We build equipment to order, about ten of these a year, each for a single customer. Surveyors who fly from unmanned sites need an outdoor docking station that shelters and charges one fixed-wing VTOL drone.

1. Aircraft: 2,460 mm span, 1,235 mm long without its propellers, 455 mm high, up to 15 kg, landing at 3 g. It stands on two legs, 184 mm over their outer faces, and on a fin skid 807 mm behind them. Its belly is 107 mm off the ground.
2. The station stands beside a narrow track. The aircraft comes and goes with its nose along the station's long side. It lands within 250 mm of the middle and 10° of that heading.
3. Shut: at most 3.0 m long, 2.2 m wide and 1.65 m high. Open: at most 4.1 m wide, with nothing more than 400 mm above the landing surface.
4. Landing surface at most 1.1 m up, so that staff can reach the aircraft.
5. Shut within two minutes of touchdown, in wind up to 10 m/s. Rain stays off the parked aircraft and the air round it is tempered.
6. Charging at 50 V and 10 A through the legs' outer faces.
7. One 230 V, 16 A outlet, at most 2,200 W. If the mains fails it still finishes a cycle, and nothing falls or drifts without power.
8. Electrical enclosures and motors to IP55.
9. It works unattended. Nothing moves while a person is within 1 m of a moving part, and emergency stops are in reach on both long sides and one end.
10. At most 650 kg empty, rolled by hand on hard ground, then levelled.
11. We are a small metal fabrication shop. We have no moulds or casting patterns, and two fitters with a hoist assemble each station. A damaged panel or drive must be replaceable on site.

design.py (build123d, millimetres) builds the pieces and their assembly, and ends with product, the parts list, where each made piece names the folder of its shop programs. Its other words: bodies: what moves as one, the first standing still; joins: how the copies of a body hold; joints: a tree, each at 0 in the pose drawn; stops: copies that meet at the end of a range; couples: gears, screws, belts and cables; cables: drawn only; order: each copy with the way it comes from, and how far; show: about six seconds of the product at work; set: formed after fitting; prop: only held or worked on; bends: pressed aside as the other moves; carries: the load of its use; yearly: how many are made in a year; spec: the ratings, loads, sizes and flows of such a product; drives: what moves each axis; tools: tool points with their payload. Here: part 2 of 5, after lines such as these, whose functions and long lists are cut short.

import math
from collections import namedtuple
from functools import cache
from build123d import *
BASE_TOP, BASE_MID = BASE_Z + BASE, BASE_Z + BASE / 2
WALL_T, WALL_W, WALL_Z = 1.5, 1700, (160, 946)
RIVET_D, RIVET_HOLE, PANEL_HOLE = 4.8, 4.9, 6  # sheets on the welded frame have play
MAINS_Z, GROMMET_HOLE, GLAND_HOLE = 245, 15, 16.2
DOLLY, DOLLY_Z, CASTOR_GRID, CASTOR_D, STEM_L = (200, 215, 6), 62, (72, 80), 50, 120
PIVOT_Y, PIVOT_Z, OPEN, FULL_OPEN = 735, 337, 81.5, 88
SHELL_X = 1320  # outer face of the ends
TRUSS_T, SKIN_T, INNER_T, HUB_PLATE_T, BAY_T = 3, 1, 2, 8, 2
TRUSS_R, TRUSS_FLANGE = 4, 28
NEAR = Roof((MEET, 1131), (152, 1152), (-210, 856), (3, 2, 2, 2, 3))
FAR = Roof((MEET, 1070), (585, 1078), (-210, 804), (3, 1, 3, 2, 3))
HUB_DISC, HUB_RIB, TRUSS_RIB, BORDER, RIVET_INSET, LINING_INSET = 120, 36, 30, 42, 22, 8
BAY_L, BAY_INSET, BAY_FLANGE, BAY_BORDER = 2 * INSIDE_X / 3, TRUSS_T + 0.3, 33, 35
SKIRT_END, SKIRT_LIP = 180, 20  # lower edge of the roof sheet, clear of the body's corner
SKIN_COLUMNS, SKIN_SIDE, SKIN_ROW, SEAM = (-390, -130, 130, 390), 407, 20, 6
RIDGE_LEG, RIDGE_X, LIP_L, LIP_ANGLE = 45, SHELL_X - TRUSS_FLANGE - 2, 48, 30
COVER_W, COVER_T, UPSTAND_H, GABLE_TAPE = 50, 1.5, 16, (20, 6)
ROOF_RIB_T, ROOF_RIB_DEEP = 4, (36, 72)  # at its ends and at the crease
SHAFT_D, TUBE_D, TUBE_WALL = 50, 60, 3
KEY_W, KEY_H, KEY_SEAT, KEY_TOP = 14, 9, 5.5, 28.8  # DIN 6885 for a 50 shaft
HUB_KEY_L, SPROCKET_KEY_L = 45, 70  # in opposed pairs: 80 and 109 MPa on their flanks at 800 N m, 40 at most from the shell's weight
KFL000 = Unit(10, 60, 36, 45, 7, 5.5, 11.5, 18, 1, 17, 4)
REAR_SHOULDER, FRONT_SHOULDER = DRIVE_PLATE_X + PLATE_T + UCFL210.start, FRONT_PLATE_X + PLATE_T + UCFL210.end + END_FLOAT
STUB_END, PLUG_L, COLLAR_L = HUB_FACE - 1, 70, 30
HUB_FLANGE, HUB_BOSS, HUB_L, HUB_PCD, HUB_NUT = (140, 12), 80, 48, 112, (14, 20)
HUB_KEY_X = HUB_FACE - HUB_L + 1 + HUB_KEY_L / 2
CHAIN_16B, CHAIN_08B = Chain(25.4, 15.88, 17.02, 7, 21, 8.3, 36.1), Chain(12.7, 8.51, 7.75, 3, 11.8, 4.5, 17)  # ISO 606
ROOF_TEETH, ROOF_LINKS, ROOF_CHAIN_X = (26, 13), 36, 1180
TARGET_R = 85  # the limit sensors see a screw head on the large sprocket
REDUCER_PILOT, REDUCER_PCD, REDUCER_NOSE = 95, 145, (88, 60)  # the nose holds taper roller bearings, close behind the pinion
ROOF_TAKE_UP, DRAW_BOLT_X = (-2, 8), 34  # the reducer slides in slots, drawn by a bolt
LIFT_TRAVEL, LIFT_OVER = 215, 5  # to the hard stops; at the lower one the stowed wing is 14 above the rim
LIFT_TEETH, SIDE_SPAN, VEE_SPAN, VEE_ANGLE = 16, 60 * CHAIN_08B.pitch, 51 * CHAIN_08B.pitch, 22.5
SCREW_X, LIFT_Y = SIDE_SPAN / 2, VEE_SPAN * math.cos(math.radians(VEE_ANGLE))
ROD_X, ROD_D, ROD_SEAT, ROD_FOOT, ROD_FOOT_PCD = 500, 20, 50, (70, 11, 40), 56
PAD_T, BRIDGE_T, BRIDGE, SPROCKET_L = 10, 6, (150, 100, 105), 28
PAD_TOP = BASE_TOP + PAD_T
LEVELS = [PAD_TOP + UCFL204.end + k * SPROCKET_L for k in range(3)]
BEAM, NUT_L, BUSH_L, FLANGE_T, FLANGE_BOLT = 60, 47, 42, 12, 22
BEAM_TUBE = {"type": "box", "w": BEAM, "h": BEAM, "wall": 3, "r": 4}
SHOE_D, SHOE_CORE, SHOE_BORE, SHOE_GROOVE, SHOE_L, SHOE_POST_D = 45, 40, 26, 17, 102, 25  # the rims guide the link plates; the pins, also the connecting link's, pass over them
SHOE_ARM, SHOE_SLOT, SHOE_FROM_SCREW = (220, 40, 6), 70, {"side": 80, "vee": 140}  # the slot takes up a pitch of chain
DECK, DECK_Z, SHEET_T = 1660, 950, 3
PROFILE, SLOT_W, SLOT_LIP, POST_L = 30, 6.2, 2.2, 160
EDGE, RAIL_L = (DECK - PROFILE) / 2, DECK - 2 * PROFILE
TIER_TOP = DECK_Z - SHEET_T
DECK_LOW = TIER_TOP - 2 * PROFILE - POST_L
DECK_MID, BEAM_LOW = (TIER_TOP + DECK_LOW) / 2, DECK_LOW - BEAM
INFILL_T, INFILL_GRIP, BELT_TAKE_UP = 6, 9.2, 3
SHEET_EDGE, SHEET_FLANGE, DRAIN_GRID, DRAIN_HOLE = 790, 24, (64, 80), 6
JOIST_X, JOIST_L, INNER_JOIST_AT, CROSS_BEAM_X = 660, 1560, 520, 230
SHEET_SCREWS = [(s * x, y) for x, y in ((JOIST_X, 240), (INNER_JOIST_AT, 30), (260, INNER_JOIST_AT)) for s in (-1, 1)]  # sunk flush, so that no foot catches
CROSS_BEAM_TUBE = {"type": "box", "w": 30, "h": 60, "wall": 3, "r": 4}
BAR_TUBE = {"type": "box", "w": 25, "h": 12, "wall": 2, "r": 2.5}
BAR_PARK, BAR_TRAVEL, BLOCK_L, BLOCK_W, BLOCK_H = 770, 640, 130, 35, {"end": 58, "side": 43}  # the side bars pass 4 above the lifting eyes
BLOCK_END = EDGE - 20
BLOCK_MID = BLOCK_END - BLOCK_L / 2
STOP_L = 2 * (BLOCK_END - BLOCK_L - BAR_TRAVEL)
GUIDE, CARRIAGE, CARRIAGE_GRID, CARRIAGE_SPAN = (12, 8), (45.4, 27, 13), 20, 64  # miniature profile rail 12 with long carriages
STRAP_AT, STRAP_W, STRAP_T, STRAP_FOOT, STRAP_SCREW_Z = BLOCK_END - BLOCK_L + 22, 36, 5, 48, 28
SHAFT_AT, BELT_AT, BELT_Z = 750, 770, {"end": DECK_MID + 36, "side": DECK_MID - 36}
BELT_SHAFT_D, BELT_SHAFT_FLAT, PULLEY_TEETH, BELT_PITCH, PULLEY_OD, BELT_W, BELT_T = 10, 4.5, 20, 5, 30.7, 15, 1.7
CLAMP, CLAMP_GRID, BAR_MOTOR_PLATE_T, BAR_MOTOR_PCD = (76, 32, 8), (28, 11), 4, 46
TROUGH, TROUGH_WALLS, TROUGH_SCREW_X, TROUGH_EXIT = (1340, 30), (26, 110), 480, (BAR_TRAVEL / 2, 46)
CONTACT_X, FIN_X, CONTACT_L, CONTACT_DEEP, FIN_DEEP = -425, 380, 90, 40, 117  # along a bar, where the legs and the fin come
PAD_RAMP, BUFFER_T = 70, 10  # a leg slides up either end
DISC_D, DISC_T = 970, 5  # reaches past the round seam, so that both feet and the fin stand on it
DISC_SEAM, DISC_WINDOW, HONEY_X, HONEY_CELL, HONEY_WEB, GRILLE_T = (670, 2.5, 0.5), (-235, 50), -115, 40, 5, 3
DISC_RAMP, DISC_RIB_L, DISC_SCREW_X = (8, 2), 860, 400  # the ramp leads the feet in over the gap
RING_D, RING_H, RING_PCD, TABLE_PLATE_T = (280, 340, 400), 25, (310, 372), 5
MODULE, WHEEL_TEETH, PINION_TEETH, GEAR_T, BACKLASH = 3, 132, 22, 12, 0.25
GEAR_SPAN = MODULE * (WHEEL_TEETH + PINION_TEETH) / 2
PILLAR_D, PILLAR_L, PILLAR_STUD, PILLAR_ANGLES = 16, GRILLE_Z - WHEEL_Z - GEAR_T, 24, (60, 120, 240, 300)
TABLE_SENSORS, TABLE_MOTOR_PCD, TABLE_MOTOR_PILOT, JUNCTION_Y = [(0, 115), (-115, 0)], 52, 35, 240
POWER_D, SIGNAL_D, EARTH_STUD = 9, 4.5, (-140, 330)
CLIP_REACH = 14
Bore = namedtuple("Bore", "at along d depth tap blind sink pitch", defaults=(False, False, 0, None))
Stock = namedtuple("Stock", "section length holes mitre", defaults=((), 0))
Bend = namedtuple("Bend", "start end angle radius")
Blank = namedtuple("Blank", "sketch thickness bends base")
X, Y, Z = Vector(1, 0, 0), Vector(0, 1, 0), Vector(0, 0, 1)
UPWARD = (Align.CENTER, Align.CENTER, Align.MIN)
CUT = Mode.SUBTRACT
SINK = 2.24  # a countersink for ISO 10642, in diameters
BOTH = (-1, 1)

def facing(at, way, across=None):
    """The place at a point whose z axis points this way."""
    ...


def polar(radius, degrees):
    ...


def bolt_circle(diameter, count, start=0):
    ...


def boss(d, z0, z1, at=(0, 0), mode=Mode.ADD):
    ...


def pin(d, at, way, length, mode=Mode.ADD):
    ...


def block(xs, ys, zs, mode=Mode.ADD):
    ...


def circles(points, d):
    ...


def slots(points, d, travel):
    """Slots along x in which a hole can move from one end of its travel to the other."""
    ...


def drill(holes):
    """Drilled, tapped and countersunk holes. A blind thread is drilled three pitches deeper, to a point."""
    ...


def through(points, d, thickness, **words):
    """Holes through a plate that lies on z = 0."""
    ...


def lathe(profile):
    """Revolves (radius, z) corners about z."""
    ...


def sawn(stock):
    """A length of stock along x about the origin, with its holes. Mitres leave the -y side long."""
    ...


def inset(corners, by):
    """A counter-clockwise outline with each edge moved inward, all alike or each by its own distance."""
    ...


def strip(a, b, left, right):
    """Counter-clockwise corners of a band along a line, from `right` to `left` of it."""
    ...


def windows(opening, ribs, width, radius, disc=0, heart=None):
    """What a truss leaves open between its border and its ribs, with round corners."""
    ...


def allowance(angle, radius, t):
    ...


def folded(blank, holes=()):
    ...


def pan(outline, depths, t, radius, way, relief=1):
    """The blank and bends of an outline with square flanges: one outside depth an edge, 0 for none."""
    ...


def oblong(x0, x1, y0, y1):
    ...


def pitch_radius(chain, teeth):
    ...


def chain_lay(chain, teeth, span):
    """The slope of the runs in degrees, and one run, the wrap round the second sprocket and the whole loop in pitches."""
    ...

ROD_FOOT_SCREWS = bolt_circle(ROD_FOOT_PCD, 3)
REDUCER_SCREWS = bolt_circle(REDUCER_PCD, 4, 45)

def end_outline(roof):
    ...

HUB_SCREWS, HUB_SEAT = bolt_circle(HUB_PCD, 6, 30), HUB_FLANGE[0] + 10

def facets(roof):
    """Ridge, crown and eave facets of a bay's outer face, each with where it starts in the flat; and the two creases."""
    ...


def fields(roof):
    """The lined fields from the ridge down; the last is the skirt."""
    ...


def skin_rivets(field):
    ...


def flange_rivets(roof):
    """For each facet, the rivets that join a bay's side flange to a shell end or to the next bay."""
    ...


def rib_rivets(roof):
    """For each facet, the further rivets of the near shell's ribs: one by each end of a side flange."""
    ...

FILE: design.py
def bay_blank(roof):
    (ridge, crown, eave), creases = facets(roof)
    half, width, reach = BAY_L / 2 - 2 * BAY_T, allowance(90, BAY_T, BAY_T), BAY_L / 2 - BORDER
    bottom = eave.flat + eave.length - 2 * BAY_T
    tabs = [(f.facet.flat + f.start + 40, f.facet.flat + f.end - 40) for f in fields(roof)[:3]]
    with BuildSketch() as blank:
        Polygon(*oblong(-half, half, 4, bottom), align=None)
        Polygon(*oblong(-half + 14, half - 14, bottom, bottom + width + SKIRT_LIP - 2 * BAY_T), align=None)
        for y0, y1 in tabs:
            Polygon(*oblong(-half - width - BAY_FLANGE + 2 * BAY_T, half + width + BAY_FLANGE - 2 * BAY_T, y0, y1), align=None)
        for field in fields(roof):
            y0, y1 = field.facet.flat + field.start + BAY_BORDER + 6 * (field.facet is ridge), field.facet.flat + field.end - BAY_BORDER
            corners = oblong(-reach, reach, y0, y1)
            ribs = [(corners[0], corners[2]), (corners[1], corners[3])] if y1 - y0 > 200 else [((0, y0), (0, y1))]
            add(windows(corners, ribs, TRUSS_RIB, 10), mode=CUT)
            circles([(x, field.facet.flat + t) for x, t in skin_rivets(field)], RIVET_HOLE)
        for facet, points in zip((ridge, crown, eave), [a + b for a, b in zip(flange_rivets(roof), rib_rivets(roof))]):
            circles([(s * (half + width + RIVET_INSET - BAY_INSET - 2 * BAY_T), facet.flat + (Vector(p) - facet.start).dot(facet.way)) for p in points for s in BOTH], RIVET_HOLE)
    bends = [Bend((-half + 14, bottom + width / 2), (half - 14, bottom + width / 2), 90, BAY_T)]
    bends += [Bend((s * (half + width / 2), tabs[0][0]), (s * (half + width / 2), tabs[-1][1]), 90, BAY_T) for s in BOTH]
    bends += [Bend((-half, y), (half, y), angle, BAY_T) for y, angle in creases]
    return Blank(blank.sketch, BAY_T, bends, (0, 12))


def make_near_roof_bay():
    return folded(bay_blank(NEAR))


def make_far_roof_bay():
    return folded(bay_blank(FAR))


ROOF_RIB_RIVETS = sum(flange_rivets(NEAR)[:2] + rib_rivets(NEAR), [])


def make_roof_rib():  # bridges the crease at a bay joint and carries the near shell's flat top
    (ridge, crown, eave), ends, middle = [inset(end_outline(NEAR), BAY_INSET + deep)[1:4] for deep in (2 * BAY_T, *ROOF_RIB_DEEP)]
    with BuildPart() as rib:
        with BuildSketch() as outline:
            Polygon(ridge, crown, eave, ends[2], middle[1], ends[0], align=None)
            fillet(outline.vertices(), 4)
            circles(ROOF_RIB_RIVETS, RIVET_HOLE)
        extrude(amount=ROOF_RIB_T)
    return rib.part


def joint_cover_blank(roof):  # bedded over a bay joint from the ridge rail to the skirt's edge
    (ridge, *lower), creases = facets(roof)
    radius, flat, bends = 2 * BAY_T, ridge.length, []
    for facet, (_, angle) in zip(lower, creases):
        setback, width = radius * math.tan(math.radians(angle / 2)), allowance(angle, radius, COVER_T)
        bends.append(Bend(*[(s * COVER_W / 2, flat - setback + width / 2) for s in BOTH], angle, radius))
        flat += width - 2 * setback + facet.length
    with BuildSketch() as blank:
        Polygon(*oblong(-COVER_W / 2, COVER_W / 2, RIDGE_LEG + 0.5, flat - radius), align=None)
    return Blank(blank.sketch, COVER_T, bends, (0, RIDGE_LEG + 10))


def make_near_joint_cover():
    return folded(joint_cover_blank(NEAR))


def make_far_joint_cover():
    return folded(joint_cover_blank(FAR))


def roof_skin(field, x0=-BAY_L / 2):
    """A flat lining, y from its upper edge."""
    with BuildPart() as skin:
        with BuildSketch():
            Polygon(*oblong(x0 + SEAM, BAY_L / 2 - SEAM, 0, field.end - field.start), align=None)
            circles([(x, t - field.start) for x, t in skin_rivets(field) if x > x0], RIVET_HOLE)
        extrude(amount=SKIN_T)
    return skin.part


def make_near_ridge_skin():
    return roof_skin(fields(NEAR)[0])


def make_near_crown_skin():
    return roof_skin(fields(NEAR)[1])


def make_near_eave_skin():
    return roof_skin(fields(NEAR)[2])


def make_far_ridge_skin():
    return roof_skin(fields(FAR)[0])


def make_far_crown_skin():
    return roof_skin(fields(FAR)[1])


def make_far_eave_skin():
    return roof_skin(fields(FAR)[2])


def make_skirt_skin():
    return roof_skin(fields(NEAR)[3])


def make_short_skirt_skin():
    return roof_skin(fields(NEAR)[3], 0)


RIDGE_RIVETS = [(k * BAY_L + x, fields(NEAR)[0].start + SKIN_ROW) for k in (-1, 0, 1) for x in SKIN_COLUMNS]
LIP_ROOT = -8


def rain_lip_blank():  # the near shell's ridge rail reaches over the far shell
    width = allowance(LIP_ANGLE, BAY_T, BAY_T)
    with BuildSketch() as blank:
        Polygon(*oblong(-RIDGE_X, RIDGE_X, LIP_ROOT, RIDGE_LEG), align=None)
        Polygon(*oblong(-SHELL_X, SHELL_X, LIP_ROOT - width - LIP_L, LIP_ROOT + 4), align=None)
        circles(RIDGE_RIVETS, RIVET_HOLE)
    return Blank(blank.sketch, BAY_T, [Bend((-SHELL_X, LIP_ROOT - width / 2), (SHELL_X, LIP_ROOT - width / 2), LIP_ANGLE, BAY_T)], (0, 10))


def make_near_ridge_rail():
    return folded(rain_lip_blank())


def ridge_angle_blank():
    sketch, bends = pan(oblong(-RIDGE_X, RIDGE_X, -BAY_T, RIDGE_LEG), (TRUSS_FLANGE - 4, 0, 0, 0), BAY_T, BAY_T, 1, relief=0)
    with BuildSketch() as blank:
        add(sketch)
        circles(RIDGE_RIVETS, RIVET_HOLE)
    return Blank(blank.sketch, BAY_T, bends, (0, 10))


def make_far_ridge_rail():
    return folded(ridge_angle_blank())


def upstand_blank():  # makes the far ridge a gutter: it is 8 lower than the far crown, and the water leaves at the gables, outside the walls
    sketch, bends = pan(oblong(-RIDGE_X, RIDGE_X, BAY_T, RIDGE_LEG), (UPSTAND_H, 0, 0, 0), COVER_T, COVER_T, -1, relief=0)
    with BuildSketch() as blank:
        add(sketch)
        circles(RIDGE_RIVETS, RIVET_HOLE)
    return Blank(blank.sketch, COVER_T, bends, (0, 12))


def make_ridge_upstand():
    return folded(upstand_blank())


def make_ridge_seal():  # a wiper under the lip, which the gutter's floor bends aside by 8, beyond its rivets
    root, blade = Vector(-40, 1), Vector(*polar(42, 90 + LIP_ANGLE))
    with BuildPart() as seal:
        with BuildSketch(Plane.YZ):
            Polygon(*oblong(root.X - 8, root.X + 12, 0, 3), align=None)
            Polygon(*strip(root, root + blade, 1.5, 1.5), align=None)
        extrude(amount=RIDGE_X, both=True)
    return seal.part


# ================================================================ roof shafts
TORQUE_TUBE = Stock({"type": "tube", "d": TUBE_D, "wall": TUBE_WALL}, REAR_SHOULDER - FRONT_SHOULDER - 2 * COLLAR_L, [Bore((0, -TUBE_D / 2, 0), (0, 1, 0), 4, TUBE_WALL)])  # cold drawn to EN 10305-1, bore 54 +-0.15
PLUG_D, JOURNAL_D, CENTRE_HOLE = TUBE_D - 2 * TUBE_WALL - 0.2, SHAFT_D - 0.03, 3.5
SPROCKET_KEY_X, RUN_OUT = ROOF_CHAIN_X - 8 + SPROCKET_KEY_L / 2, 15  # a hub's keyways run out at the stub's end
Stub = namedtuple("Stub", "journal keys")
FRONT_STUB = Stub(STUB_END + FRONT_SHOULDER, [(HUB_KEY_X + RUN_OUT / 2 + FRONT_SHOULDER, HUB_KEY_L + RUN_OUT)])
DRIVE_STUB = Stub(STUB_END - REAR_SHOULDER, [(SPROCKET_KEY_X - REAR_SHOULDER, SPROCKET_KEY_L), (HUB_KEY_X + RUN_OUT / 2 - REAR_SHOULDER, HUB_KEY_L + RUN_OUT)])


def make_torque_tube():
    return sawn(TORQUE_TUBE)


def stub_shaft(stub):
    """The shoulder is on z = 0; below it a collar butts on the tube's end. The keyways, toward +x and -x, are cut after welding."""
    with BuildPart() as shaft:
        boss(PLUG_D, -PLUG_L, -COLLAR_L)
        boss(TUBE_D, -COLLAR_L, 0)
        boss(JOURNAL_D, 0, stub.journal)
        rims = shaft.edges().filter_by(GeomType.CIRCLE).sort_by(Axis.Z)
        chamfer([rims[0], rims[-1]], 1)
        with Locations(facing((0, 0, stub.journal), -Z)):
            Cone(CENTRE_HOLE * math.tan(math.radians(30)), 0, CENTRE_HOLE, align=UPWARD, mode=CUT)
        with BuildSketch(*[Plane.YZ.rotated((0, 0, turn)).offset(SHAFT_D / 2 - KEY_SEAT) for turn in (0, 180)]):
            for z, length in stub.keys:
                with Locations((0, z)):
                    SlotOverall(length, KEY_W, rotation=90)
        extrude(amount=KEY_H, mode=CUT)
    return shaft.part


def make_front_stub():
    return stub_shaft(FRONT_STUB)


def make_drive_stub():
    return stub_shaft(DRIVE_STUB)


HUB_GRUB_Z = 14 - HUB_L
HUB_HOLES = [Bore((x, y, 0), (0, 0, -1), 11, HUB_FLANGE[1]) for x, y in HUB_SCREWS] + [Bore((HUB_BOSS / 2, 0, HUB_GRUB_Z), (-1, 0, 0), 8, HUB_BOSS / 2 - KEY_TOP + 1, True)]


def make_shell_hub():  # the play of its six bolts lets each end of the shell be set half a degree either way
    with BuildPart() as hub:
        boss(HUB_BOSS, -HUB_L, 0)
        boss(HUB_FLANGE[0], -HUB_FLANGE[1], 0)
        boss(SHAFT_D, -HUB_L, 0, mode=CUT)
        rims = hub.edges().filter_by(GeomType.CIRCLE).group_by(Axis.Z)
        chamfer(rims[0] + rims[-1], 1)
        block((-KEY_TOP, KEY_TOP), (-KEY_W / 2, KEY_W / 2), (-HUB_L, 0), CUT)
        drill(HUB_HOLES)
    return hub.part


# ================================================================ lift
def upright_holes(xs, d, high, **words):
    return [Bore((x, 0, high / 2), (0, 0, -1), d, high, **words) for x in xs]


def inner_screw_holes(points, way, size, wall, d, head):
    """A screw that goes this way bears on the inside of a tube's far wall; its head passes the near one."""
    return [hole for at in points for hole in (Bore(Vector(at) - way * size / 2, way, head, wall), Bore(Vector(at) + way * size / 2, -way, d, wall))]


FLANGE_SCREWS_X = [s * x + k * FLANGE_BOLT for s in BOTH for x in (SCREW_X, ROD_X) for k in BOTH]
LIFT_BEAM = Stock(BEAM_TUBE, DECK, upright_holes([s * x for s in BOTH for x in (SCREW_X, ROD_X)], 28, BEAM)
                  + inner_screw_holes([(x, 0) for x in FLANGE_SCREWS_X], -Z, BEAM, BEAM_TUBE["wall"], 6.6, 11)
                  + inner_screw_holes([(s * x, 0) for s in BOTH for x in (CROSS_BEAM_X, JOIST_X, EDGE)], Z, BEAM, BEAM_TUBE["wall"], 6.6, 11))
SPACER = Stock({"type": "tube", "d": 30, "wall": 2}, SPROCKET_L)
ROD_FOOT_H = BEAM_LOW - BUSH_L - LIFT_TRAVEL - PAD_TOP  # the bush lands on it
ROD_FOOT_SEAT, ROD_FOOT_BORES = ROD_D - 0.04, (9, 14)  # the rod is pressed in, and held down by a screw from the sole
ROD_SCREW_Z = ROD_FOOT_H - ROD_SEAT - 12
ROD_FOOT_JACKS = bolt_circle(ROD_FOOT_PCD, 3, 60)  # three set screws stand the rod plumb on the welded pad
ROD_FOOT_HOLES = through(ROD_FOOT_SCREWS, 6.6, ROD_FOOT[1]) + through(ROD_FOOT_JACKS, 6, ROD_FOOT[1], tap=True)
BRIDGE_TOP, SHOE_Z = BASE_TOP + BRIDGE[2], BASE_TOP + SHOE_ARM[2]
LIFT_TOOTH_W = 7.2
VEE_Z = {-1: LEVELS[0] + LIFT_TOOTH_W / 2, 1: LEVELS[1] - LIFT_TOOTH_W / 2}  # the three planes of the lift's chains
SIDE_CHAIN_Z = LEVELS[2] - LIFT_TOOTH_W / 2
SHOE_GROOVES = [z - SHOE_Z for z in (*VEE_Z.values(), SIDE_CHAIN_Z)]
SHOE_POST = Stock({"type": "tube", "d": SHOE_POST_D, "wall": 6}, SHOE_L + 0.5)


def make_lift_beam():
    return sawn(LIFT_BEAM)


def make_sprocket_spacer():
    return sawn(SPACER)


def make_shoe_post():
    return sawn(SHOE_POST)


def make_chain_shoe():  # tightens a lift chain and carries it in the groove at that chain's height
    with BuildPart() as shoe:
        boss(SHOE_D, 0, SHOE_L)
        for z in SHOE_GROOVES:
            boss(SHOE_D, z - SHOE_GROOVE / 2, z + SHOE_GROOVE / 2, mode=CUT)
        boss(SHOE_CORE, 0, SHOE_L)
        boss(SHOE_BORE, 0, SHOE_L, mode=CUT)
    return shoe.part


def make_rod_foot():
    flange, thick, column = ROD_FOOT
    with BuildPart() as foot:
        boss(flange, 0, thick)
        boss(column, thick, ROD_FOOT_H)
        boss(ROD_FOOT_SEAT, ROD_FOOT_H - ROD_SEAT, ROD_FOOT_H, mode=CUT)
        chamfer(foot.edges().filter_by(GeomType.CIRCLE).group_by(Axis.Z)[-1], 0.5)
        boss(ROD_FOOT_BORES[0], 0, ROD_FOOT_H, mode=CUT)
        boss(ROD_FOOT_BORES[1], 0, ROD_SCREW_Z, mode=CUT)
        drill(ROD_FOOT_HOLES)
    return foot.part


# ================================================================ deck frame: slot 6 extrusion
SLOT = [(SLOT_W / 2, 15), (SLOT_W / 2, 15 - SLOT_LIP), (8.25, 15 - SLOT_LIP), (8.25, 9.9), (3.75, 5.4)]
PROFILE_SIDE = [(15, 14), (14, 15), *SLOT, *[(-x, y) for x, y in reversed(SLOT)]]
EXTRUSION = {"type": "polygon", "core": 5, "outline": [turned for turn in (1, 1j, -1, -1j) for turned in [((complex(*p) * turn).real, (complex(*p) * turn).imag) for p in PROFILE_SIDE]]}
INNER_POST_L = POST_L + PROFILE


def tapped_ends(length):
    return [Bore((s * length / 2, 0, 0), (-s, 0, 0), 6, 24, True) for s in BOTH]


DECK_RAIL = Stock(EXTRUSION, RAIL_L, tapped_ends(RAIL_L) + upright_holes([0], 6.6, PROFILE))
DECK_POST = Stock(EXTRUSION, POST_L, tapped_ends(POST_L))
INNER_POST = Stock(EXTRUSION, INNER_POST_L, tapped_ends(INNER_POST_L))
PILLARS = [polar(RING_PCD[0] / 2, angle) for angle in PILLAR_ANGLES]
TABLE_PLATE_SCREW_Y, DISC_RIB_Y = 200, PILLARS[0][1]


def cross_holes(xs):
    return [Bore((x, -PROFILE / 2, 0), (0, 1, 0), 6.6, PROFILE) for x in xs]


JOIST = Stock(EXTRUSION, JOIST_L, upright_holes((-LIFT_Y, LIFT_Y), 6.6, PROFILE) + cross_holes((-INNER_JOIST_AT, INNER_JOIST_AT)))
SHORT_JOIST = Stock(EXTRUSION, 2 * JOIST_X - PROFILE, tapped_ends(2 * JOIST_X - PROFILE) + cross_holes((-INNER_JOIST_AT, INNER_JOIST_AT)))
INNER_JOIST = Stock(EXTRUSION, 2 * INNER_JOIST_AT - PROFILE, tapped_ends(2 * INNER_JOIST_AT - PROFILE))
CROSS_BEAM = Stock(CROSS_BEAM_TUBE, 1260, upright_holes([s * y for s in BOTH for y in (TABLE_PLATE_SCREW_Y, LIFT_Y)], 6.6, CROSS_BEAM_TUBE["h"]))
DISC_RIB = Stock(EXTRUSION, DISC_RIB_L, upright_holes([x for x, y in PILLARS if y > 0], 5.5, PROFILE))  # carries the feet and the fin to the pillars
BAR_LENGTH, BAR_INSIDE, PAD_SCREWS_X = 2 * EDGE + BLOCK_W, BAR_TUBE["h"] - 2 * BAR_TUBE["wall"], (-30, 30)
CENTRING_BAR = Stock(BAR_TUBE, BAR_LENGTH, upright_holes((-EDGE, EDGE), 6.6, BAR_TUBE["h"])
                     + inner_screw_holes([(at + x, 0) for at in (CONTACT_X, FIN_X) for x in PAD_SCREWS_X], -Y, BAR_TUBE["w"], BAR_TUBE["wall"], 4.5, 7.5))
CENTRE_STOP = Stock({"type": "rect", "w": PROFILE, "h": 25}, STOP_L, upright_holes([0], 6.6, 25))
CORNER_STOP = Stock({"type": "rect", "w": 2 * (EDGE - BLOCK_END), "h": 25}, 2 * (EDGE - BLOCK_END), upright_holes([0], 6.6, 25))
GUIDE_L = BLOCK_END - STOP_L / 2
GUIDE_MID, GUIDE_SCREWS_X = BLOCK_END - GUIDE_L / 2, [10 - GUIDE_L / 2 + 175 * k for k in range(5)]  # every seventh hole of the rail
NUT_STRIP = Stock({"type": "rect", "w": 10, "h": 3}, GUIDE_L, upright_holes(GUIDE_SCREWS_X, 3, 3, tap=True))  # in the slot under a profile rail
BELT_SHAFT = Stock({"type": "round", "d": BELT_SHAFT_D}, 2 * EDGE - INFILL_T - 4)


def make_deck_rail():
    return sawn(DECK_RAIL)


def make_deck_post():
    return sawn(DECK_POST)


def make_inner_post():
    return sawn(INNER_POST)


def make_joist():
    return sawn(JOIST)


def make_short_joist():
    return sawn(SHORT_JOIST)


def make_inner_joist():
    return sawn(INNER_JOIST)


def make_disc_rib():
    return sawn(DISC_RIB)


def make_nut_strip():
    return sawn(NUT_STRIP)


def make_corner_stop():
    return sawn(CORNER_STOP)


def make_cross_beam():
    return sawn(CROSS_BEAM)


def make_centring_bar():
    return sawn(CENTRING_BAR)


def make_centre_stop():
    return sawn(CENTRE_STOP)


def make_belt_shaft():  # the set screws of the pulleys and the motor bear on its flat
    with BuildPart() as shaft:
        add(sawn(BELT_SHAFT))
        split(bisect_by=Plane.XY.offset(BELT_SHAFT_FLAT), keep=Keep.BOTTOM)
    return shaft.part


BELT_RISE = BELT_Z["end"] - DECK_MID
HOME_SENSOR_X, HOME_SENSOR_RISE = STRAP_AT, 62
HOME_SCREWS = [(HOME_SENSOR_X + s * 11, HOME_SENSOR_RISE) for s in BOTH]
INFILL_SCREWS = [(SHAFT_AT, BELT_RISE + s * KFL000.bolts / 2) for s in BOTH]
INFILL_SLOTS, INFILL_SLOT_L = [(SHAFT_AT - 10, s * 11 - BELT_RISE) for s in BOTH], 60


def make_infill():  # x from the middle of the side, y from the middle of the deck's height
    with BuildPart() as infill:
        with BuildSketch():
            Polygon(*oblong(PROFILE / 2 - INFILL_GRIP, RAIL_L / 2 + INFILL_GRIP, -POST_L / 2, POST_L / 2), align=None)
            Polygon(*oblong(PROFILE / 2, RAIL_L / 2, -POST_L / 2 - INFILL_GRIP, POST_L / 2 + INFILL_GRIP), align=None)
            slots(INFILL_SCREWS, 6.6, (-BELT_TAKE_UP, BELT_TAKE_UP))  # the idler shaft's bearings slide to tension the belts
            slots(INFILL_SLOTS, 6.6, (-INFILL_SLOT_L / 2, INFILL_SLOT_L / 2))
            circles(HOME_SCREWS + [(x, -y) for x, y in HOME_SCREWS], 4.5)
        extrude(amount=INFILL_T)
    return infill.part


EYES = [(s * JOIST_X, LIFT_Y) for s in BOTH]
SHEET_HOLES = through(SHEET_SCREWS, 4.5, SHEET_T, sink=4 * SINK)


def drains(inner, outer, screws):
    """The drain holes of half the deck between two diameters, clear of its screws."""
    across, along = DRAIN_GRID
    grid = [(i * across, along * (k + 0.5 * (i % 2)) + along / 2) for i in range(-10, 11) for k in range(8)]
    return [(x, y) for x, y in grid if inner < 2 * math.hypot(x, y) < outer and y < 660 and min(math.dist((x, y), screw) for screw in screws) > 24]


def deck_sheet_blank():
    sketch, bends = pan(oblong(-SHEET_EDGE, SHEET_EDGE, 0.5, SHEET_EDGE), (0, SHEET_FLANGE, SHEET_FLANGE, SHEET_FLANGE), SHEET_T, 4, -1)
    with BuildSketch() as blank:
        add(sketch)
        circles([(0, 0)], DISC_D + 4)
        circles(drains(DISC_D + 30, 2 * DECK, SHEET_SCREWS + EYES), DRAIN_HOLE)
        circles(EYES, 6.6)
    return Blank(blank.sketch, SHEET_T, bends, (0, 720))


def make_deck_sheet():
    return folded(deck_sheet_blank(), SHEET_HOLES)


TROUGH_Z = DECK_LOW + 2
TROUGH_SCREW_Z = DECK_LOW + PROFILE / 2 - TROUGH_Z


def trough_blank():  # the charge leads' coils lie in it, walled off from the belt; y inward from the lower rail
    (long, wide), (outer, inner) = TROUGH, TROUGH_WALLS
    sketch, bends = pan(oblong(-long / 2, long / 2, 0, wide), (outer, 0, inner, 0), WALL_T, WALL_T, 1, relief=0)
    gain = allowance(90, WALL_T, WALL_T) - 4 * WALL_T
    with BuildSketch() as blank:
        add(sketch)
        circles([(s * TROUGH_SCREW_X, -gain - TROUGH_SCREW_Z) for s in BOTH], 6.6)
        circles([(s * TROUGH_SCREW_X, wide + gain + TROUGH_SCREW_Z) for s in BOTH], 11)
        circles([(s * TROUGH_EXIT[0], wide + gain + TROUGH_EXIT[1]) for s in BOTH], GROMMET_HOLE)
    return Blank(blank.sketch, WALL_T, bends, (0, wide / 2))


def make_lead_trough():
    return folded(trough_blank())


# ================================================================ centring bars
STRAP_SCREWS_X = [STRAP_AT + s * 11 for s in BOTH]
CARRIAGE_SCREWS, BLOCK_COUNTERBORE, BLOCK_FLOOR = [(i * (CARRIAGE_SPAN + CARRIAGE_GRID) / 2, k * CARRIAGE_GRID / 2) for i in BOTH for k in BOTH], 6.5, 7


def block_stock(pair):
    """A saddle on two carriages; as parked, +x points to the deck's corner."""
    high = BLOCK_H[pair] - CARRIAGE[2]
    cross = [Bore((x - BLOCK_MID, -BLOCK_W / 2, STRAP_SCREW_Z - CARRIAGE[2] - high / 2), (0, 1, 0), 5.2, BLOCK_W) for x in STRAP_SCREWS_X]
    sole = [Bore((x, y, -high / 2), (0, 0, 1), 3.4, BLOCK_FLOOR) for x, y in CARRIAGE_SCREWS]
    return Stock({"type": "rect", "w": BLOCK_W, "h": high}, BLOCK_L, [Bore((BAR_PARK - BLOCK_MID, 0, high / 2), (0, 0, -1), 6, 18, True, True)] + cross + sole)


def bar_block(pair):
    stock = block_stock(pair)
    top = stock.section["h"] / 2
    with BuildPart() as saddle:
        add(sawn(stock))
        for at in CARRIAGE_SCREWS:
            boss(BLOCK_COUNTERBORE, BLOCK_FLOOR - top, top, at, CUT)
    return saddle.part


def make_end_bar_block():
    return bar_block("end")


def make_side_bar_block():
    return bar_block("side")


STRAP_FACE = EDGE - BLOCK_W / 2  # where a strap meets its block


CLAMP_SCREWS = [(i * CLAMP_GRID[0], k * CLAMP_GRID[1]) for i in BOTH for k in BOTH]


def strap_drop(pair, run):
    """From a strap's screws down to the top of its foot, which lies on the back of the belt's upper (1) or lower (-1) run."""
    return TIER_TOP + STRAP_SCREW_Z - BELT_Z[pair] - run * (PULLEY_OD / 2 + BELT_T) - STRAP_T * (run > 0)


def strap_blank(pair, run):  # hangs from a block and widens to the length of the belt clamp
    low, wide, narrow = -strap_drop(pair, run) - STRAP_T, CLAMP[0] / 2, STRAP_W / 2
    knee = low + 20
    foot, bends = pan(oblong(-wide, wide, low, knee), (STRAP_FOOT, 0, 0, 0), STRAP_T, 6, 1, relief=0)
    with BuildSketch() as blank:
        add(foot)
        Polygon((-wide, knee), (wide, knee), (narrow, knee + wide - narrow), (narrow, 10), (-narrow, 10), (-narrow, knee + wide - narrow), align=None)
    return Blank(blank.sketch, STRAP_T, bends, (0, 0))

def strap_holes(pair, run):
    foot = [Bore((x, -strap_drop(pair, run), STRAP_FACE - BELT_AT + z), (0, -1, 0), 4, STRAP_T, True) for x, z in CLAMP_SCREWS]
    return through([(x - STRAP_AT, 0) for x in STRAP_SCREWS_X], 5, STRAP_T, tap=True) + foot


def make_upper_end_strap():
    return folded(strap_blank("end", 1), strap_holes("end", 1))


def make_lower_end_strap():
    return folded(strap_blank("end", -1), strap_holes("end", -1))


def make_upper_side_strap():
    return folded(strap_blank("side", 1), strap_holes("side", 1))


def make_lower_side_strap():
    return folded(strap_blank("side", -1), strap_holes("side", -1))


BUFFER_HOLES = [Bore((x, 0, BUFFER_T / 2), (0, 1, 0), 4, 10, True, True) for x in PAD_SCREWS_X]


def ramped(deep):
    return [(-CONTACT_L / 2 - PAD_RAMP, 0), (CONTACT_L / 2 + PAD_RAMP, 0), (CONTACT_L / 2 + PAD_RAMP, 2), (CONTACT_L / 2, deep), (-CONTACT_L / 2, deep), (-CONTACT_L / 2 - PAD_RAMP, 2)]


def buffer(deep):  # its back is on y = 0
    with BuildPart() as pad:
        with BuildSketch() as outline:
            Polygon(*ramped(deep), align=None)
            fillet(outline.vertices().group_by(Axis.Y)[-1], 20)
        extrude(amount=BUFFER_T)
        drill(BUFFER_HOLES)
    return pad.part


def make_bar_buffer():
    return buffer(CONTACT_DEEP)


def make_fin_buffer():  # with the buffers at the legs, it squares the aircraft
    return buffer(FIN_DEEP)


BAR_MOTOR_SCREWS = bolt_circle(BAR_MOTOR_PCD, 4, 45)
BAR_MOTOR_REACH = {"end": SHAFT_AT - JOIST_X, "side": SHAFT_AT - LIFT_Y}
BAR_MOTOR_STAY = 20
SHAFT_BEARING_BOLTS = [(s * KFL000.bolts / 2, 0) for s in BOTH]


def make_bar_motor_plate():  # carries a motor or a steady bearing; the shaft is at the origin, the post toward -x
    with BuildPart() as plate:
        with BuildSketch() as outline:
            Polygon(*oblong(-BAR_MOTOR_REACH["side"] - PROFILE / 2, 33, -33, 33), align=None)
            fillet(outline.vertices(), 5)
            circles([(0, 0)], BELT_SHAFT_D + 8)
            circles(BAR_MOTOR_SCREWS, 5.5)
            slots([(x, y) for y, x in SHAFT_BEARING_BOLTS], 6.6, (-BELT_TAKE_UP, BELT_TAKE_UP))
            circles([(-reach, s * BAR_MOTOR_STAY) for reach in BAR_MOTOR_REACH.values() for s in BOTH], 6.6)
        extrude(amount=BAR_MOTOR_PLATE_T)
    return plate.part


# ================================================================ turntable
TABLE_PLATE_SCREWS = [(i * CROSS_BEAM_X, k * TABLE_PLATE_SCREW_Y) for i in BOTH for k in BOTH]
OUTER_RING_SCREWS, INNER_RING_SCREWS = bolt_circle(RING_PCD[1], 6), bolt_circle(RING_PCD[0], 6)
TABLE_MOTOR_SCREWS = bolt_circle(TABLE_MOTOR_PCD, 4, 45)
JUNCTION, JUNCTION_EAR = (66, 150, 40), 85
JUNCTION_SCREWS = [(s * JUNCTION_EAR, JUNCTION_Y) for s in BOTH]
TABLE_PLATE_HOLES = through(TABLE_SENSORS, 12, TABLE_PLATE_T, tap=True, pitch=1) + through(JUNCTION_SCREWS, 4, TABLE_PLATE_T, tap=True)


def make_turntable_base():
    with BuildPart() as base:
        with BuildSketch():
            RectangleRounded(2 * CROSS_BEAM_X + PROFILE, 2 * GEAR_SPAN + 88, 20)
            circles([(0, 0)], 180)
            circles(TABLE_PLATE_SCREWS + OUTER_RING_SCREWS, 6.6)
            circles([(0, -GEAR_SPAN)], TABLE_MOTOR_PILOT + 0.3)
            circles([(x, y - GEAR_SPAN) for x, y in TABLE_MOTOR_SCREWS], 5.5)
        extrude(amount=TABLE_PLATE_T)
        drill(TABLE_PLATE_HOLES)
    return base.part


def spur_outline(teeth):
    """Involute teeth of 20 degrees, one of them on +x."""
    pitch = MODULE * teeth / 2
    base, root, tip = pitch * math.cos(math.radians(20)), pitch - 1.25 * MODULE, pitch + MODULE

    def half_angle(radius):
        roll = math.acos(base / max(radius, base))
        return math.degrees((math.pi * MODULE / 2 - BACKLASH) / 2 / pitch + math.tan(math.radians(20)) - math.radians(20) - math.tan(roll) + roll)

    low, edges = max(root, base), []
    for k in range(teeth):
        middle = 360 * k / teeth
        for side in BOTH:
            edges.append(Edge.make_three_point_arc(*[polar(r, middle + side * half_angle(r)) for r in (low, (low + tip) / 2, tip)]))
            if root < low:
                edges.append(Edge.make_line(*[polar(r, middle + side * half_angle(low)) for r in (root, low)]))
        edges.append(Edge.make_line(*[polar(tip, middle + side * half_angle(tip)) for side in BOTH]))
        edges.append(Edge.make_line(polar(root, middle + half_angle(low)), polar(root, middle + 360 / teeth - half_angle(low))))
    return Face(Wire(edges))


def make_turntable_wheel(toothed=True):  # the tongue inside it passes over the heading sensor
    with BuildPart() as wheel:
        with BuildSketch():
            if toothed:
                add(spur_outline(WHEEL_TEETH))
            else:
                Circle(MODULE * (WHEEL_TEETH + 2) / 2)
            Circle(RING_D[0] / 2, mode=CUT)
            with Locations((RING_D[0] / 2 - 10, 0)):
                SlotOverall(60, 24)
            circles(INNER_RING_SCREWS, 9)
        extrude(amount=GEAR_T)
    return wheel.part


PINION_T, PINION_HUB, PINION_BORE, PINION_KEY = GEAR_T + 2, (36, 12), 14, (5, 9.3)
PINION_HOLES = [Bore((PINION_HUB[0] / 2, 0, -PINION_HUB[1] / 2), (-1, 0, 0), 5, PINION_HUB[0] / 2 - PINION_KEY[1] + 1, True)]


def make_turntable_pinion():
    with BuildPart() as pinion:
        extrude(spur_outline(PINION_TEETH), PINION_T, dir=Z)
        boss(PINION_HUB[0], -PINION_HUB[1], 0)
        boss(PINION_BORE, -PINION_HUB[1], PINION_T, mode=CUT)
        chamfer([rim for rim in pinion.edges().filter_by(GeomType.CIRCLE) if abs(2 * rim.radius - PINION_BORE) < 0.1], 0.5)
        block((0, PINION_KEY[1]), (-PINION_KEY[0] / 2, PINION_KEY[0] / 2), (-PINION_HUB[1], PINION_T), CUT)
        drill(PINION_HOLES)
    return pinion.part


PILLAR_RELIEF = (6.2, 3)
PILLAR_HOLES = [Bore((0, 0, PILLAR_L), (0, 0, -1), 5, 16, True, True), Bore((PILLAR_D / 2, 0, PILLAR_L - 40), (-1, 0, 0), 5, PILLAR_D)]


def make_disc_pillar():  # tightened by a tommy bar
    with BuildPart() as pillar:
        boss(PILLAR_D, 0, PILLAR_L)
        boss(PILLAR_RELIEF[0], -PILLAR_RELIEF[1], 0)
        boss(8, -PILLAR_STUD, -PILLAR_RELIEF[1])
        chamfer(pillar.edges().filter_by(GeomType.CIRCLE).sort_by(Axis.Z)[0], 1)
        drill(PILLAR_HOLES)
    return pillar.part


DISC_SCREWS = [(i * DISC_SCREW_X, k * DISC_RIB_Y) for i in BOTH for k in BOTH]
DISC_HOLES = through(PILLARS, 5.5, DISC_T, sink=5 * SINK) + through(DISC_SCREWS, 4.5, DISC_T, sink=4 * SINK)


def make_honeycomb_grille():  # under the disc's window and its two ribs
    step, half = HONEY_CELL + HONEY_WEB, DISC_RIB_Y + PROFILE / 2
    cells = [(HONEY_X + step * (i + 0.5 * (k % 2)), k * step * math.sqrt(3) / 2) for k in range(-2, 3) for i in range(-2, 4 - k % 2)]
    with BuildPart() as grille:
        with BuildSketch() as outline:
            Polygon(*oblong(DISC_WINDOW[0] - 10, PILLARS[0][0] + PROFILE / 2, -half, half), align=None)
            fillet(outline.vertices(), 5)
            with Locations(*cells):
                RegularPolygon(HONEY_CELL / 2, 6, major_radius=False, rotation=30, mode=CUT)
            circles(PILLARS, 5.5)
        extrude(amount=GRILLE_T)
    return grille.part


def make_turntable_disc():
    seam, seam_w, seam_deep = DISC_SEAM
    with BuildPart() as disc:
        with BuildSketch():
            Circle(DISC_D / 2)
            with Locations((sum(DISC_WINDOW) / 2, 0)):
                RectangleRounded(DISC_WINDOW[1] - DISC_WINDOW[0], 2 * DISC_RIB_Y - PROFILE, 5, mode=CUT)
            circles([(s * x, s * y) for x, y in drains(seam + 80, DISC_D - 40, DISC_SCREWS) for s in BOTH], DRAIN_HOLE)
        extrude(amount=DISC_T)
        with BuildSketch(Plane.XY.offset(DISC_T)):
            Circle((seam + seam_w) / 2)
            Circle((seam - seam_w) / 2, mode=CUT)
        extrude(amount=-seam_deep, mode=CUT)
        rim, (wide, high) = DISC_D / 2, DISC_RAMP
        with BuildSketch(Plane.XZ) as ramp:
            Polygon((rim - wide, DISC_T), (rim, DISC_T - high), (rim + 1, DISC_T - high), (rim + 1, DISC_T), align=None)
        revolve(ramp.sketch, Axis.Z, mode=CUT)
        drill(DISC_HOLES)
    return disc.part


# ================================================================ standard fasteners
CAP = {3: (5.5, 2.5), 4: (7, 3), 5: (8.5, 4), 6: (10, 5), 8: (13, 6), 10: (16, 8)}  # head, key
BUTTON = {4: (7.6, 2.2, 2.5), 5: (9.5, 2.75, 3), 6: (10.5, 3.3, 4)}  # head, height, key
LOCK_NUT_H = {6: 7, 10: 11.4, 16: 19.6}
HEXAGON = {6: (10, 4, 5.2), 10: (16, 6.4, 8.4), 12: (18, 7.5, 10.8), 16: (24, 10, 14.8)}  # across flats, bolt's head, nut


def hexagon(flats, z0, z1, mode=Mode.ADD):
    with BuildSketch(Plane.XY.offset(z0)) as outline:
        RegularPolygon(flats / 2, 6, major_radius=False)
    extrude(outline.sketch, z1 - z0, mode=mode)


def make_cap_screw(d, length):  # ISO 4762
    with BuildPart() as screw:
        boss(d, -length, 0)
        boss(CAP[d][0], 0, d)
        hexagon(CAP[d][1], 0.45 * d, d, CUT)
    return screw.part


def make_button_screw(d, length):  # ISO 7380
    head, high, key = BUTTON[d]
    with BuildPart() as screw:
        lathe([(0, -length), (d / 2, -length), (d / 2, 0), (head / 2, 0), (head / 2, 0.2 * high), (0.38 * head, 0.7 * high), (0.62 * key, high), (0, high)])
        hexagon(key, 0.4 * high, high, CUT)
    return screw.part


def make_countersunk_screw(d, length):  # ISO 10642
    with BuildPart() as screw:
        lathe([(0, -length), (d / 2, -length), (d / 2, -0.62 * d), (SINK * d / 2, 0), (0, 0)])
        hexagon({4: 2.5, 5: 3, 8: 5}[d], -0.4 * d, 0, CUT)
    return screw.part


def make_hex_bolt(d, length):  # ISO 4017
    with BuildPart() as bolt:
        boss(d, -length, 0)
        hexagon(HEXAGON[d][0], 0, HEXAGON[d][1])
    return bolt.part


def make_nut(d):  # ISO 4032
    with BuildPart() as nut:
        hexagon(HEXAGON[d][0], 0, HEXAGON[d][2])
        boss(d, 0, HEXAGON[d][2], mode=CUT)
    return nut.part


def make_lock_nut(d):  # ISO 7040
    with BuildPart() as nut:
        hexagon(HEXAGON[d][0], 0, HEXAGON[d][2])
        boss(0.94 * HEXAGON[d][0], HEXAGON[d][2], LOCK_NUT_H[d])
        boss(d, 0, LOCK_NUT_H[d], mode=CUT)
    return nut.part


def make_set_screw(d, length):  # ISO 4026
    with BuildPart() as screw:
        lathe([(0, -length), (0.3 * d, -length), (d / 2, 0.2 * d - length), (d / 2, 0), (0, 0)])
        hexagon(d / 2, -0.45 * d, 0, CUT)
    return screw.part


def make_tapping_screw():  # 4.2 x 9.5
    with BuildPart() as screw:
        lathe([(0, -9.5), (0.4, -9.5), (2.1, -6.1), (2.1, 0), (4, 0), (4, 2), (2.6, 3.5), (0, 3.5)])
        block((-2.2, 2.2), (-0.5, 0.5), (1.6, 3.5), CUT)
        block((-0.5, 0.5), (-2.2, 2.2), (1.6, 3.5), CUT)
    return screw.part


def make_ring(outside, bore, thickness):  # washers and standoffs
    with BuildPart() as ring:
        boss(outside, 0, thickness)
        boss(bore, 0, thickness, mode=CUT)
    return ring.part


def make_clinch_nut():  # M5
    with BuildPart() as nut:
        lathe([(2.5, -0.9), (3.2, -0.9), (3.2, 0), (4.35, 0), (4.35, 2), (2.5, 2)])
    return nut.part


RIVET_NUT_HOLES = [Bore((0, 0, -12.3), (0, 0, 1), 5, 5.5, True)]


def make_rivet_nut():  # M5, as set in the wall and the base rail
    with BuildPart() as nut:
        lathe([(2.5, -12.3), (3.45, -12.3), (3.45, -5.5), (4.7, -4.5), (4.7, -3.5), (3.45, -3.5), (3.45, 0), (5, 0), (5, 1), (2.8, 1), (2.8, -6.8), (2.5, -6.8)])
    return nut.part


HUB_NUT_HOLES = [Bore((0, 0, INNER_T), (0, 0, -1), 10, INNER_T + HUB_PLATE_T, True)]


def make_hub_nut():  # pressed into the hub plate; its flange lies in a hole of the inner truss
    with BuildPart() as nut:
        boss(HUB_NUT[0], -HUB_PLATE_T, 0)
        boss(HUB_NUT[1], 0, INNER_T)
        drill(HUB_NUT_HOLES)
    return nut.part


def make_levelling_stem():  # M12 rod
    with BuildPart() as stem:
        boss(12, -STEM_L, 0)
    return stem.part


def make_blind_rivet(grip):  # as set, head on z = 0
    r = RIVET_D / 2
    with BuildPart() as rivet:
        lathe([(0, -grip - 4.8), (2.6, -grip - 4.8), (3.5, -grip - 1.2), (r, -grip), (r, 0), (5.05, 0), (5.05, 0.7), (1.5, 2), (0, 2)])
    return rivet.part


def make_key(length, square_end=False):  # DIN 6885 A, or AB with its square end on +x, lying on z = 0
    with BuildPart() as key:
        with BuildSketch():
            SlotOverall(length - 0.1, KEY_W - 0.02)
            if square_end:
                Rectangle(length / 2, KEY_W - 0.02, align=(Align.MIN, Align.CENTER))
        extrude(amount=KEY_H)
    return key.part


def slot_nut_holes(d):
    return [Bore((0, 0, -SLOT_LIP), (0, 0, -1), d, 6, True)]


def make_slot_nut(d):  # z = 0 is the extrusion's face, x along the slot
    with BuildPart() as nut:
        with BuildSketch(Plane.YZ):
            Polygon((-7.5, -SLOT_LIP), (-7.5, -5), (-4.3, -SLOT_LIP - 6), (4.3, -SLOT_LIP - 6), (7.5, -5), (7.5, -SLOT_LIP), align=None)
        extrude(amount=8, both=True)
        drill(slot_nut_holes(d))
    return nut.part


CUBE_FLOOR = 5


def make_corner_cube():  # its three screws point to -x, -y and -z
    with BuildPart() as cube:
        Box(PROFILE, PROFILE, PROFILE)
        chamfer(cube.edges(), 1)
        for way in (X, Y, Z):
            pin(11.5, way * PROFILE / 2, -way, PROFILE - CUBE_FLOOR, CUT)
            pin(6.6, way * PROFILE / 2, -way, PROFILE, CUT)
    return cube.part


EYE_SHANK = 50


def make_lifting_eye():  # DIN 580 M6, 36 high, with a long shank
    with BuildPart() as eye:
        with Locations(Location((0, 0, 18.1), (90, 0, 0))):
            Torus(14, 3.9)
        lathe([(0, -EYE_SHANK), (3, -EYE_SHANK), (3, 0), (10, 0), (10, 3), (7, 6), (0, 6)])
    return eye.part


def make_cable_clip():  # the lead runs along x over the origin
    with BuildPart() as clip:
        with BuildSketch(Plane.YZ):
            Polygon(*oblong(2, CLIP_REACH + 6, 0, WALL_T), align=None)
            with Locations((0, POWER_D / 2 + 1)):
                Circle(POWER_D / 2 + 0.95)
                Circle(POWER_D / 2, mode=CUT)
        extrude(amount=6, both=True)
        drill(through([(0, CLIP_REACH)], RIVET_HOLE, WALL_T))
    return clip.part


def make_grommet(bore):  # the sheet lies on z = 0
    hole, wall = GROMMET_HOLE, WALL_T
    with BuildPart() as grommet:
        lathe([(bore / 2, -2), (hole / 2, -2), (hole / 2 + 0.8, 0), (hole / 2, 0), (hole / 2, wall), (hole / 2 + 2, wall), (hole / 2 + 1, wall + 2), (bore / 2, wall + 2)])
    return grommet.part


def make_cable_gland():  # M16 x 1.5, its thread toward -z
    with BuildPart() as gland:
        lathe([(5.1, -8), (8, -8), (8, 0), (7.6, 0), (7.6, 5.5), (10.6, 5.5), (10.6, 19), (7.6, 25), (5.1, 25)])
        hexagon(19, 0, 3.5)
        boss(10.2, 0, 3.5, mode=CUT)
    return gland.part


GLAND_NUT_HOLES = through([(0, 0)], 16, 5, tap=True, pitch=1.5)


def make_gland_nut():
    with BuildPart() as nut:
        hexagon(22, 0, 5)
        drill(GLAND_NUT_HOLES)
    return nut.part


def make_earth_stud():  # M6 x 16
    with BuildPart() as stud:
        boss(6, 0, 16)
    return stud.part


RING_T, RING_REACH = 0.8, 21.5


def make_ring_terminal():  # M6, the wire leaves along +x
    with BuildPart() as terminal:
        with BuildSketch():
            Circle(6)
            Polygon(*oblong(0, 13, -1.7, 1.7), align=None)
            Circle(3.2, mode=CUT)
        extrude(amount=RING_T)
        pin(4.9, (11, 0, 2.6), X, RING_REACH - 11)
    return terminal.part


CASTOR_TRAIL, CASTOR_STEM = 18, 22


def make_castor_fork():
    axle = CASTOR_D / 2 - DOLLY_Z
    with BuildPart() as fork:
        boss(10, 0, CASTOR_STEM)
        lathe([(0, 0), (12, 0), (18, -4), (18, -9), (0, -9)])
        for side in BOTH:
            with BuildSketch(Plane.XZ.offset(side * 11.5)):
                Polygon((-12, -8), (CASTOR_TRAIL - 6, axle - 6), (CASTOR_TRAIL + 7, axle - 6), (CASTOR_TRAIL + 7, axle + 8), (12, -8), align=None)
            extrude(amount=1, both=True)
        pin(6, (CASTOR_TRAIL, -15, axle), Y, 30)
        with BuildSketch(Plane.XZ):
            Polygon(*strip((8, -7), (54, -15), 1, 1), align=None)  # brake pedal
        extrude(amount=9, both=True)
    return fork.part


def make_castor_wheel():
    with BuildPart() as wheel:
        Cylinder(CASTOR_D / 2, 20)
        fillet(wheel.edges().filter_by(GeomType.CIRCLE), 4)
        Cylinder(3.05, 20, mode=CUT)
    return wheel.part


def housing_holes(unit):
    return through([(s * unit.bolts / 2, 0) for s in BOTH], unit.hole, unit.flange)


def make_bearing_housing(unit):  # an oval flange unit with its outer ring
    ear = (unit.length - unit.bolts) / 2
    with BuildPart() as housing:
        with BuildSketch():
            Circle(unit.width / 2)
            with Locations(*[(s * unit.bolts / 2, 0) for s in BOTH]):
                Circle(ear)
            lean = math.degrees(math.acos((unit.width / 2 - ear) / (unit.bolts / 2)))
            (x0, y0), (x1, y1) = polar(unit.width / 2, lean), polar(ear, lean)
            x1 += unit.bolts / 2
            Polygon((x1, -y1), (x1, y1), (x0, y0), (-x0, y0), (-x1, y1), (-x1, -y1), (-x0, -y0), (x0, -y0), align=None)
        extrude(amount=unit.flange)
        boss(unit.width - 4, 0, unit.housing)
        boss(unit.ring + 0.1, 0, unit.housing, mode=CUT)
        drill(housing_holes(unit))
    return housing.part


def grub_height(unit):
    return (unit.housing + unit.end) / 2


def insert_holes(unit):
    return [Bore((unit.ring / 2, 0, grub_height(unit)), (-1, 0, 0), unit.grub, (unit.ring - unit.bore) / 2 + 1.5, True)]


def make_bearing_insert(unit):  # its inner ring, with one of its two set screws
    with BuildPart() as ring:
        boss(unit.ring, unit.start, unit.end)
        boss(unit.bore, unit.start, unit.end, mode=CUT)
        chamfer(ring.edges().filter_by(GeomType.CIRCLE).group_by(SortBy.RADIUS)[0], 0.3 + unit.bore / 70)
        drill(insert_holes(unit))
    return ring.part


Sprocket = namedtuple("Sprocket", "chain teeth width hub length bore key key_top grub")
ROOF_WHEEL = Sprocket(CHAIN_16B, ROOF_TEETH[0], 16, 90, SPROCKET_KEY_L, SHAFT_D, KEY_W, KEY_TOP, 8)
ROOF_PINION = Sprocket(CHAIN_16B, ROOF_TEETH[1], 16, 70, 50, 35, 10, 20.8, 8)
LIFT_SPROCKET = Sprocket(CHAIN_08B, LIFT_TEETH, LIFT_TOOTH_W, 45, SPROCKET_L, 20, 6, 12.8, 6)
TARGET_ANGLE = 180 + OPEN - (FULL_OPEN / 2 - (FULL_OPEN - OPEN))  # from the keyway


def sprocket_holes(sprocket):
    holes = [Bore((sprocket.hub / 2, 0, (sprocket.length + sprocket.width) / 2), (-1, 0, 0), sprocket.grub, sprocket.hub / 2 - sprocket.key_top + 1, True)]
    return holes + [Bore((*polar(TARGET_R, s * TARGET_ANGLE), 0), (0, 0, 1), 8, sprocket.width, True) for s in BOTH if sprocket is ROOF_WHEEL]


def make_sprocket(sprocket):  # teeth on z = 0, hub above; keyway and a tooth gap on +x
    chain = sprocket.chain
    r, seat = pitch_radius(chain, sprocket.teeth), 0.51 * chain.roller
    with BuildSketch() as gap:
        with Locations((r, 0)):
            Circle(seat)
        Polygon((r - 0.4 * seat, -0.9 * seat), (r + 1.3 * seat, -1.7 * seat), (r + 1.3 * seat, 1.7 * seat), (r - 0.4 * seat, 0.9 * seat), align=None)
    with BuildPart() as wheel:
        with BuildSketch():
            Circle(r + 0.26 * chain.roller)
            with PolarLocations(0, sprocket.teeth):
                add(gap.sketch, mode=CUT)
        extrude(amount=sprocket.width)
        boss(sprocket.hub, 0, sprocket.length)
        boss(sprocket.bore, 0, sprocket.length, mode=CUT)
        block((-sprocket.key_top if sprocket is ROOF_WHEEL else 0, sprocket.key_top), (-sprocket.key / 2, sprocket.key / 2), (0, sprocket.length), CUT)
        drill(sprocket_holes(sprocket))
    return wheel.part


def loop_outline(r1, r2, span):
    """The face that a taut band encloses round a wheel at the origin and one on +x."""
    lean = 90 - math.degrees(math.asin((r1 - r2) / span))
    (x1, y1), (x2, y2) = polar(r1, lean), polar(r2, lean)
    return Face(Wire([Edge.make_three_point_arc((x1, y1), (-r1, 0), (x1, -y1)), Edge.make_line((x1, -y1), (span + x2, -y2)),
                      Edge.make_three_point_arc((span + x2, -y2), (span + r2, 0), (span + x2, y2)), Edge.make_line((span + x2, y2), (x1, y1))]))


def chain_pins(chain, teeth, span, gap):
    """The rollers' centres, with one of them in the first sprocket's tooth gap at that angle."""
    slope, run, wrap, links = chain_lay(chain, teeth, span)
    r1, r2 = [pitch_radius(chain, n) for n in teeth]
    top, pins = 90 - slope, []
    for k in range(round(links)):
        s = k + (top - gap) * teeth[0] / 360 % 1
        if s < run:
            pins.append(Vector(polar(r1, top)) + Vector(polar(s * chain.pitch, -slope)))
        elif s < run + wrap:
            pins.append(X * span + Vector(polar(r2, top - (s - run) * 360 / teeth[1])))
        elif s < 2 * run + wrap:
            pins.append(X * span + Vector(polar(r2, -top)) - Vector(polar((s - run - wrap) * chain.pitch, slope)))
        else:
            pins.append(Vector(polar(r1, -top - (s - 2 * run - wrap) * 360 / teeth[0])))
    return pins


def make_chain(chain, teeth, span, gap=0):  # the link plates are drawn as two bands
    r1, r2 = [pitch_radius(chain, n) for n in teeth]
    with BuildPart() as loop:
        with BuildSketch(Plane.XY.offset(chain.inside / 2), Plane.XY.offset(-chain.inside / 2 - chain.plate)):
            add(loop_outline(r1 + chain.height / 2, r2 + chain.height / 2, span))
            add(loop_outline(r1 - chain.height / 2, r2 - chain.height / 2, span), mode=CUT)
        extrude(amount=chain.plate)
        with Locations(*chain_pins(chain, teeth, span, gap)):
            Cylinder(chain.roller / 2, chain.inside + chain.plate)
            Cylinder(chain.pin / 2, chain.width)
    return loop.part


def make_timing_belt():  # its teeth, and its two ends that meet under a clamp
    with BuildPart() as belt:
        with BuildSketch():
            SlotCenterToCenter(2 * SHAFT_AT, PULLEY_OD + 2 * BELT_T)
            SlotCenterToCenter(2 * SHAFT_AT, PULLEY_OD, mode=CUT)
        extrude(amount=BELT_W / 2, both=True)
    return belt.part


def make_belt_clamp():  # HTD 5M: seven teeth of each belt end lie in its grooves, on z = 0
    long, wide, thick = CLAMP
    with BuildPart() as clamp:
        block((-long / 2, long / 2), (-wide / 2, wide / 2), (0, thick))
        for k in range(14):
            pin(3.1, ((k - 6.5) * BELT_PITCH, -wide / 2, 0.6), Y, wide, CUT)
        drill(through(CLAMP_SCREWS, 4.5, thick))
    return clamp.part


def guide_outline(play):
    """Half a profile rail's section with its ball track, and the other half mirrored."""
    (wide, high), waist = GUIDE, 10
    half = [(wide / 2 + play, 0), (wide / 2 + play, 4.5 + play), (waist / 2 + play, 4.5 + play), (waist / 2 + play, 6.5 - play), (wide / 2 + play, 6.5 - play), (wide / 2 + play, high + play)]
    return half + [(-y, z) for y, z in reversed(half)]


GUIDE_FLOOR = 3.5


def make_profile_rail():  # only the holes that take a screw are drawn
    with BuildPart() as rail:
        with BuildSketch(Plane.YZ):
            Polygon(*guide_outline(0), align=None)
        extrude(amount=GUIDE_L / 2, both=True)
        for x in GUIDE_SCREWS_X:
            boss(6, GUIDE_FLOOR, GUIDE[1], (x, 0), CUT)
            boss(3.5, 0, GUIDE_FLOOR, (x, 0), CUT)
    return rail.part


CARRIAGE_HOLES = [Bore((i * CARRIAGE_GRID / 2, k * CARRIAGE_GRID / 2, CARRIAGE[2]), (0, 0, -1), 3, 3.5, True) for i in BOTH for k in BOTH]


def make_carriage():
    long, wide, high = CARRIAGE
    with BuildPart() as carriage:
        with BuildSketch(Plane.YZ):
            Polygon(*oblong(-wide / 2, wide / 2, 3, high), align=None)
            Polygon(*guide_outline(0.05), align=None, mode=CUT)
        extrude(amount=long / 2, both=True)
        drill(CARRIAGE_HOLES)
    return carriage.part


PULLEY_HUB, PULLEY_GRUB_Z = 23, 14
PULLEY_HOLES = [Bore((PULLEY_HUB / 2, 0, PULLEY_GRUB_Z), (-1, 0, 0), 4, 8, True)]


def make_pulley():  # HTD 5M, the belt's middle on z = 0, with one of its two set screws
    with BuildPart() as pulley:
        with BuildSketch():
            Circle(PULLEY_OD / 2)
            with PolarLocations(PULLEY_OD / 2 - 0.6, PULLEY_TEETH):
                Circle(1.55, mode=CUT)
        extrude(amount=8.5, both=True)
        boss(36, -10, -8.5)
        boss(36, 8.5, 10)
        boss(PULLEY_HUB, 10, 18)
        boss(BELT_SHAFT_D, -10, 18, mode=CUT)
        drill(PULLEY_HOLES)
    return pulley.part


def face_threads(points, d, depth):
    return [Bore((x, y, 0), (0, 0, -1), d, depth, True) for x, y in points]


REDUCER_HOLES = face_threads(REDUCER_SCREWS, 10, 20) + [Bore((0, s * REDUCER_NOSE[0] / 2, DRAW_BOLT_X), (0, -s, 0), 10, 22, True) for s in BOTH]
WORM_OFFSET, REDUCER_DEEP, REDUCER_NECK = 75, 112, 190


def make_roof_reducer():  # size 75 worm box with a planetary stage and an encoder cap; face on z = 0, motor toward +x
    worm = (0, WORM_OFFSET, -REDUCER_DEEP / 2)
    with BuildPart() as case:
        boss(170, -REDUCER_DEEP, 0)
        block((-72, 90), (0, WORM_OFFSET + 40), (-REDUCER_DEEP + 12, -12))
        pin(110, Vector(worm) + X * 90, X, 12)
        pin(62, Vector(worm) + X * 102, X, REDUCER_NECK - 102)
        boss(REDUCER_PILOT, 0, 3)
        boss(REDUCER_NOSE[0], 0, REDUCER_NOSE[1])
        boss(58, -REDUCER_DEEP - 36, -REDUCER_DEEP)
        boss(ROOF_PINION.bore + 0.1, -REDUCER_DEEP + 10, REDUCER_NOSE[1], mode=CUT)
        drill(REDUCER_HOLES)
    return case.part
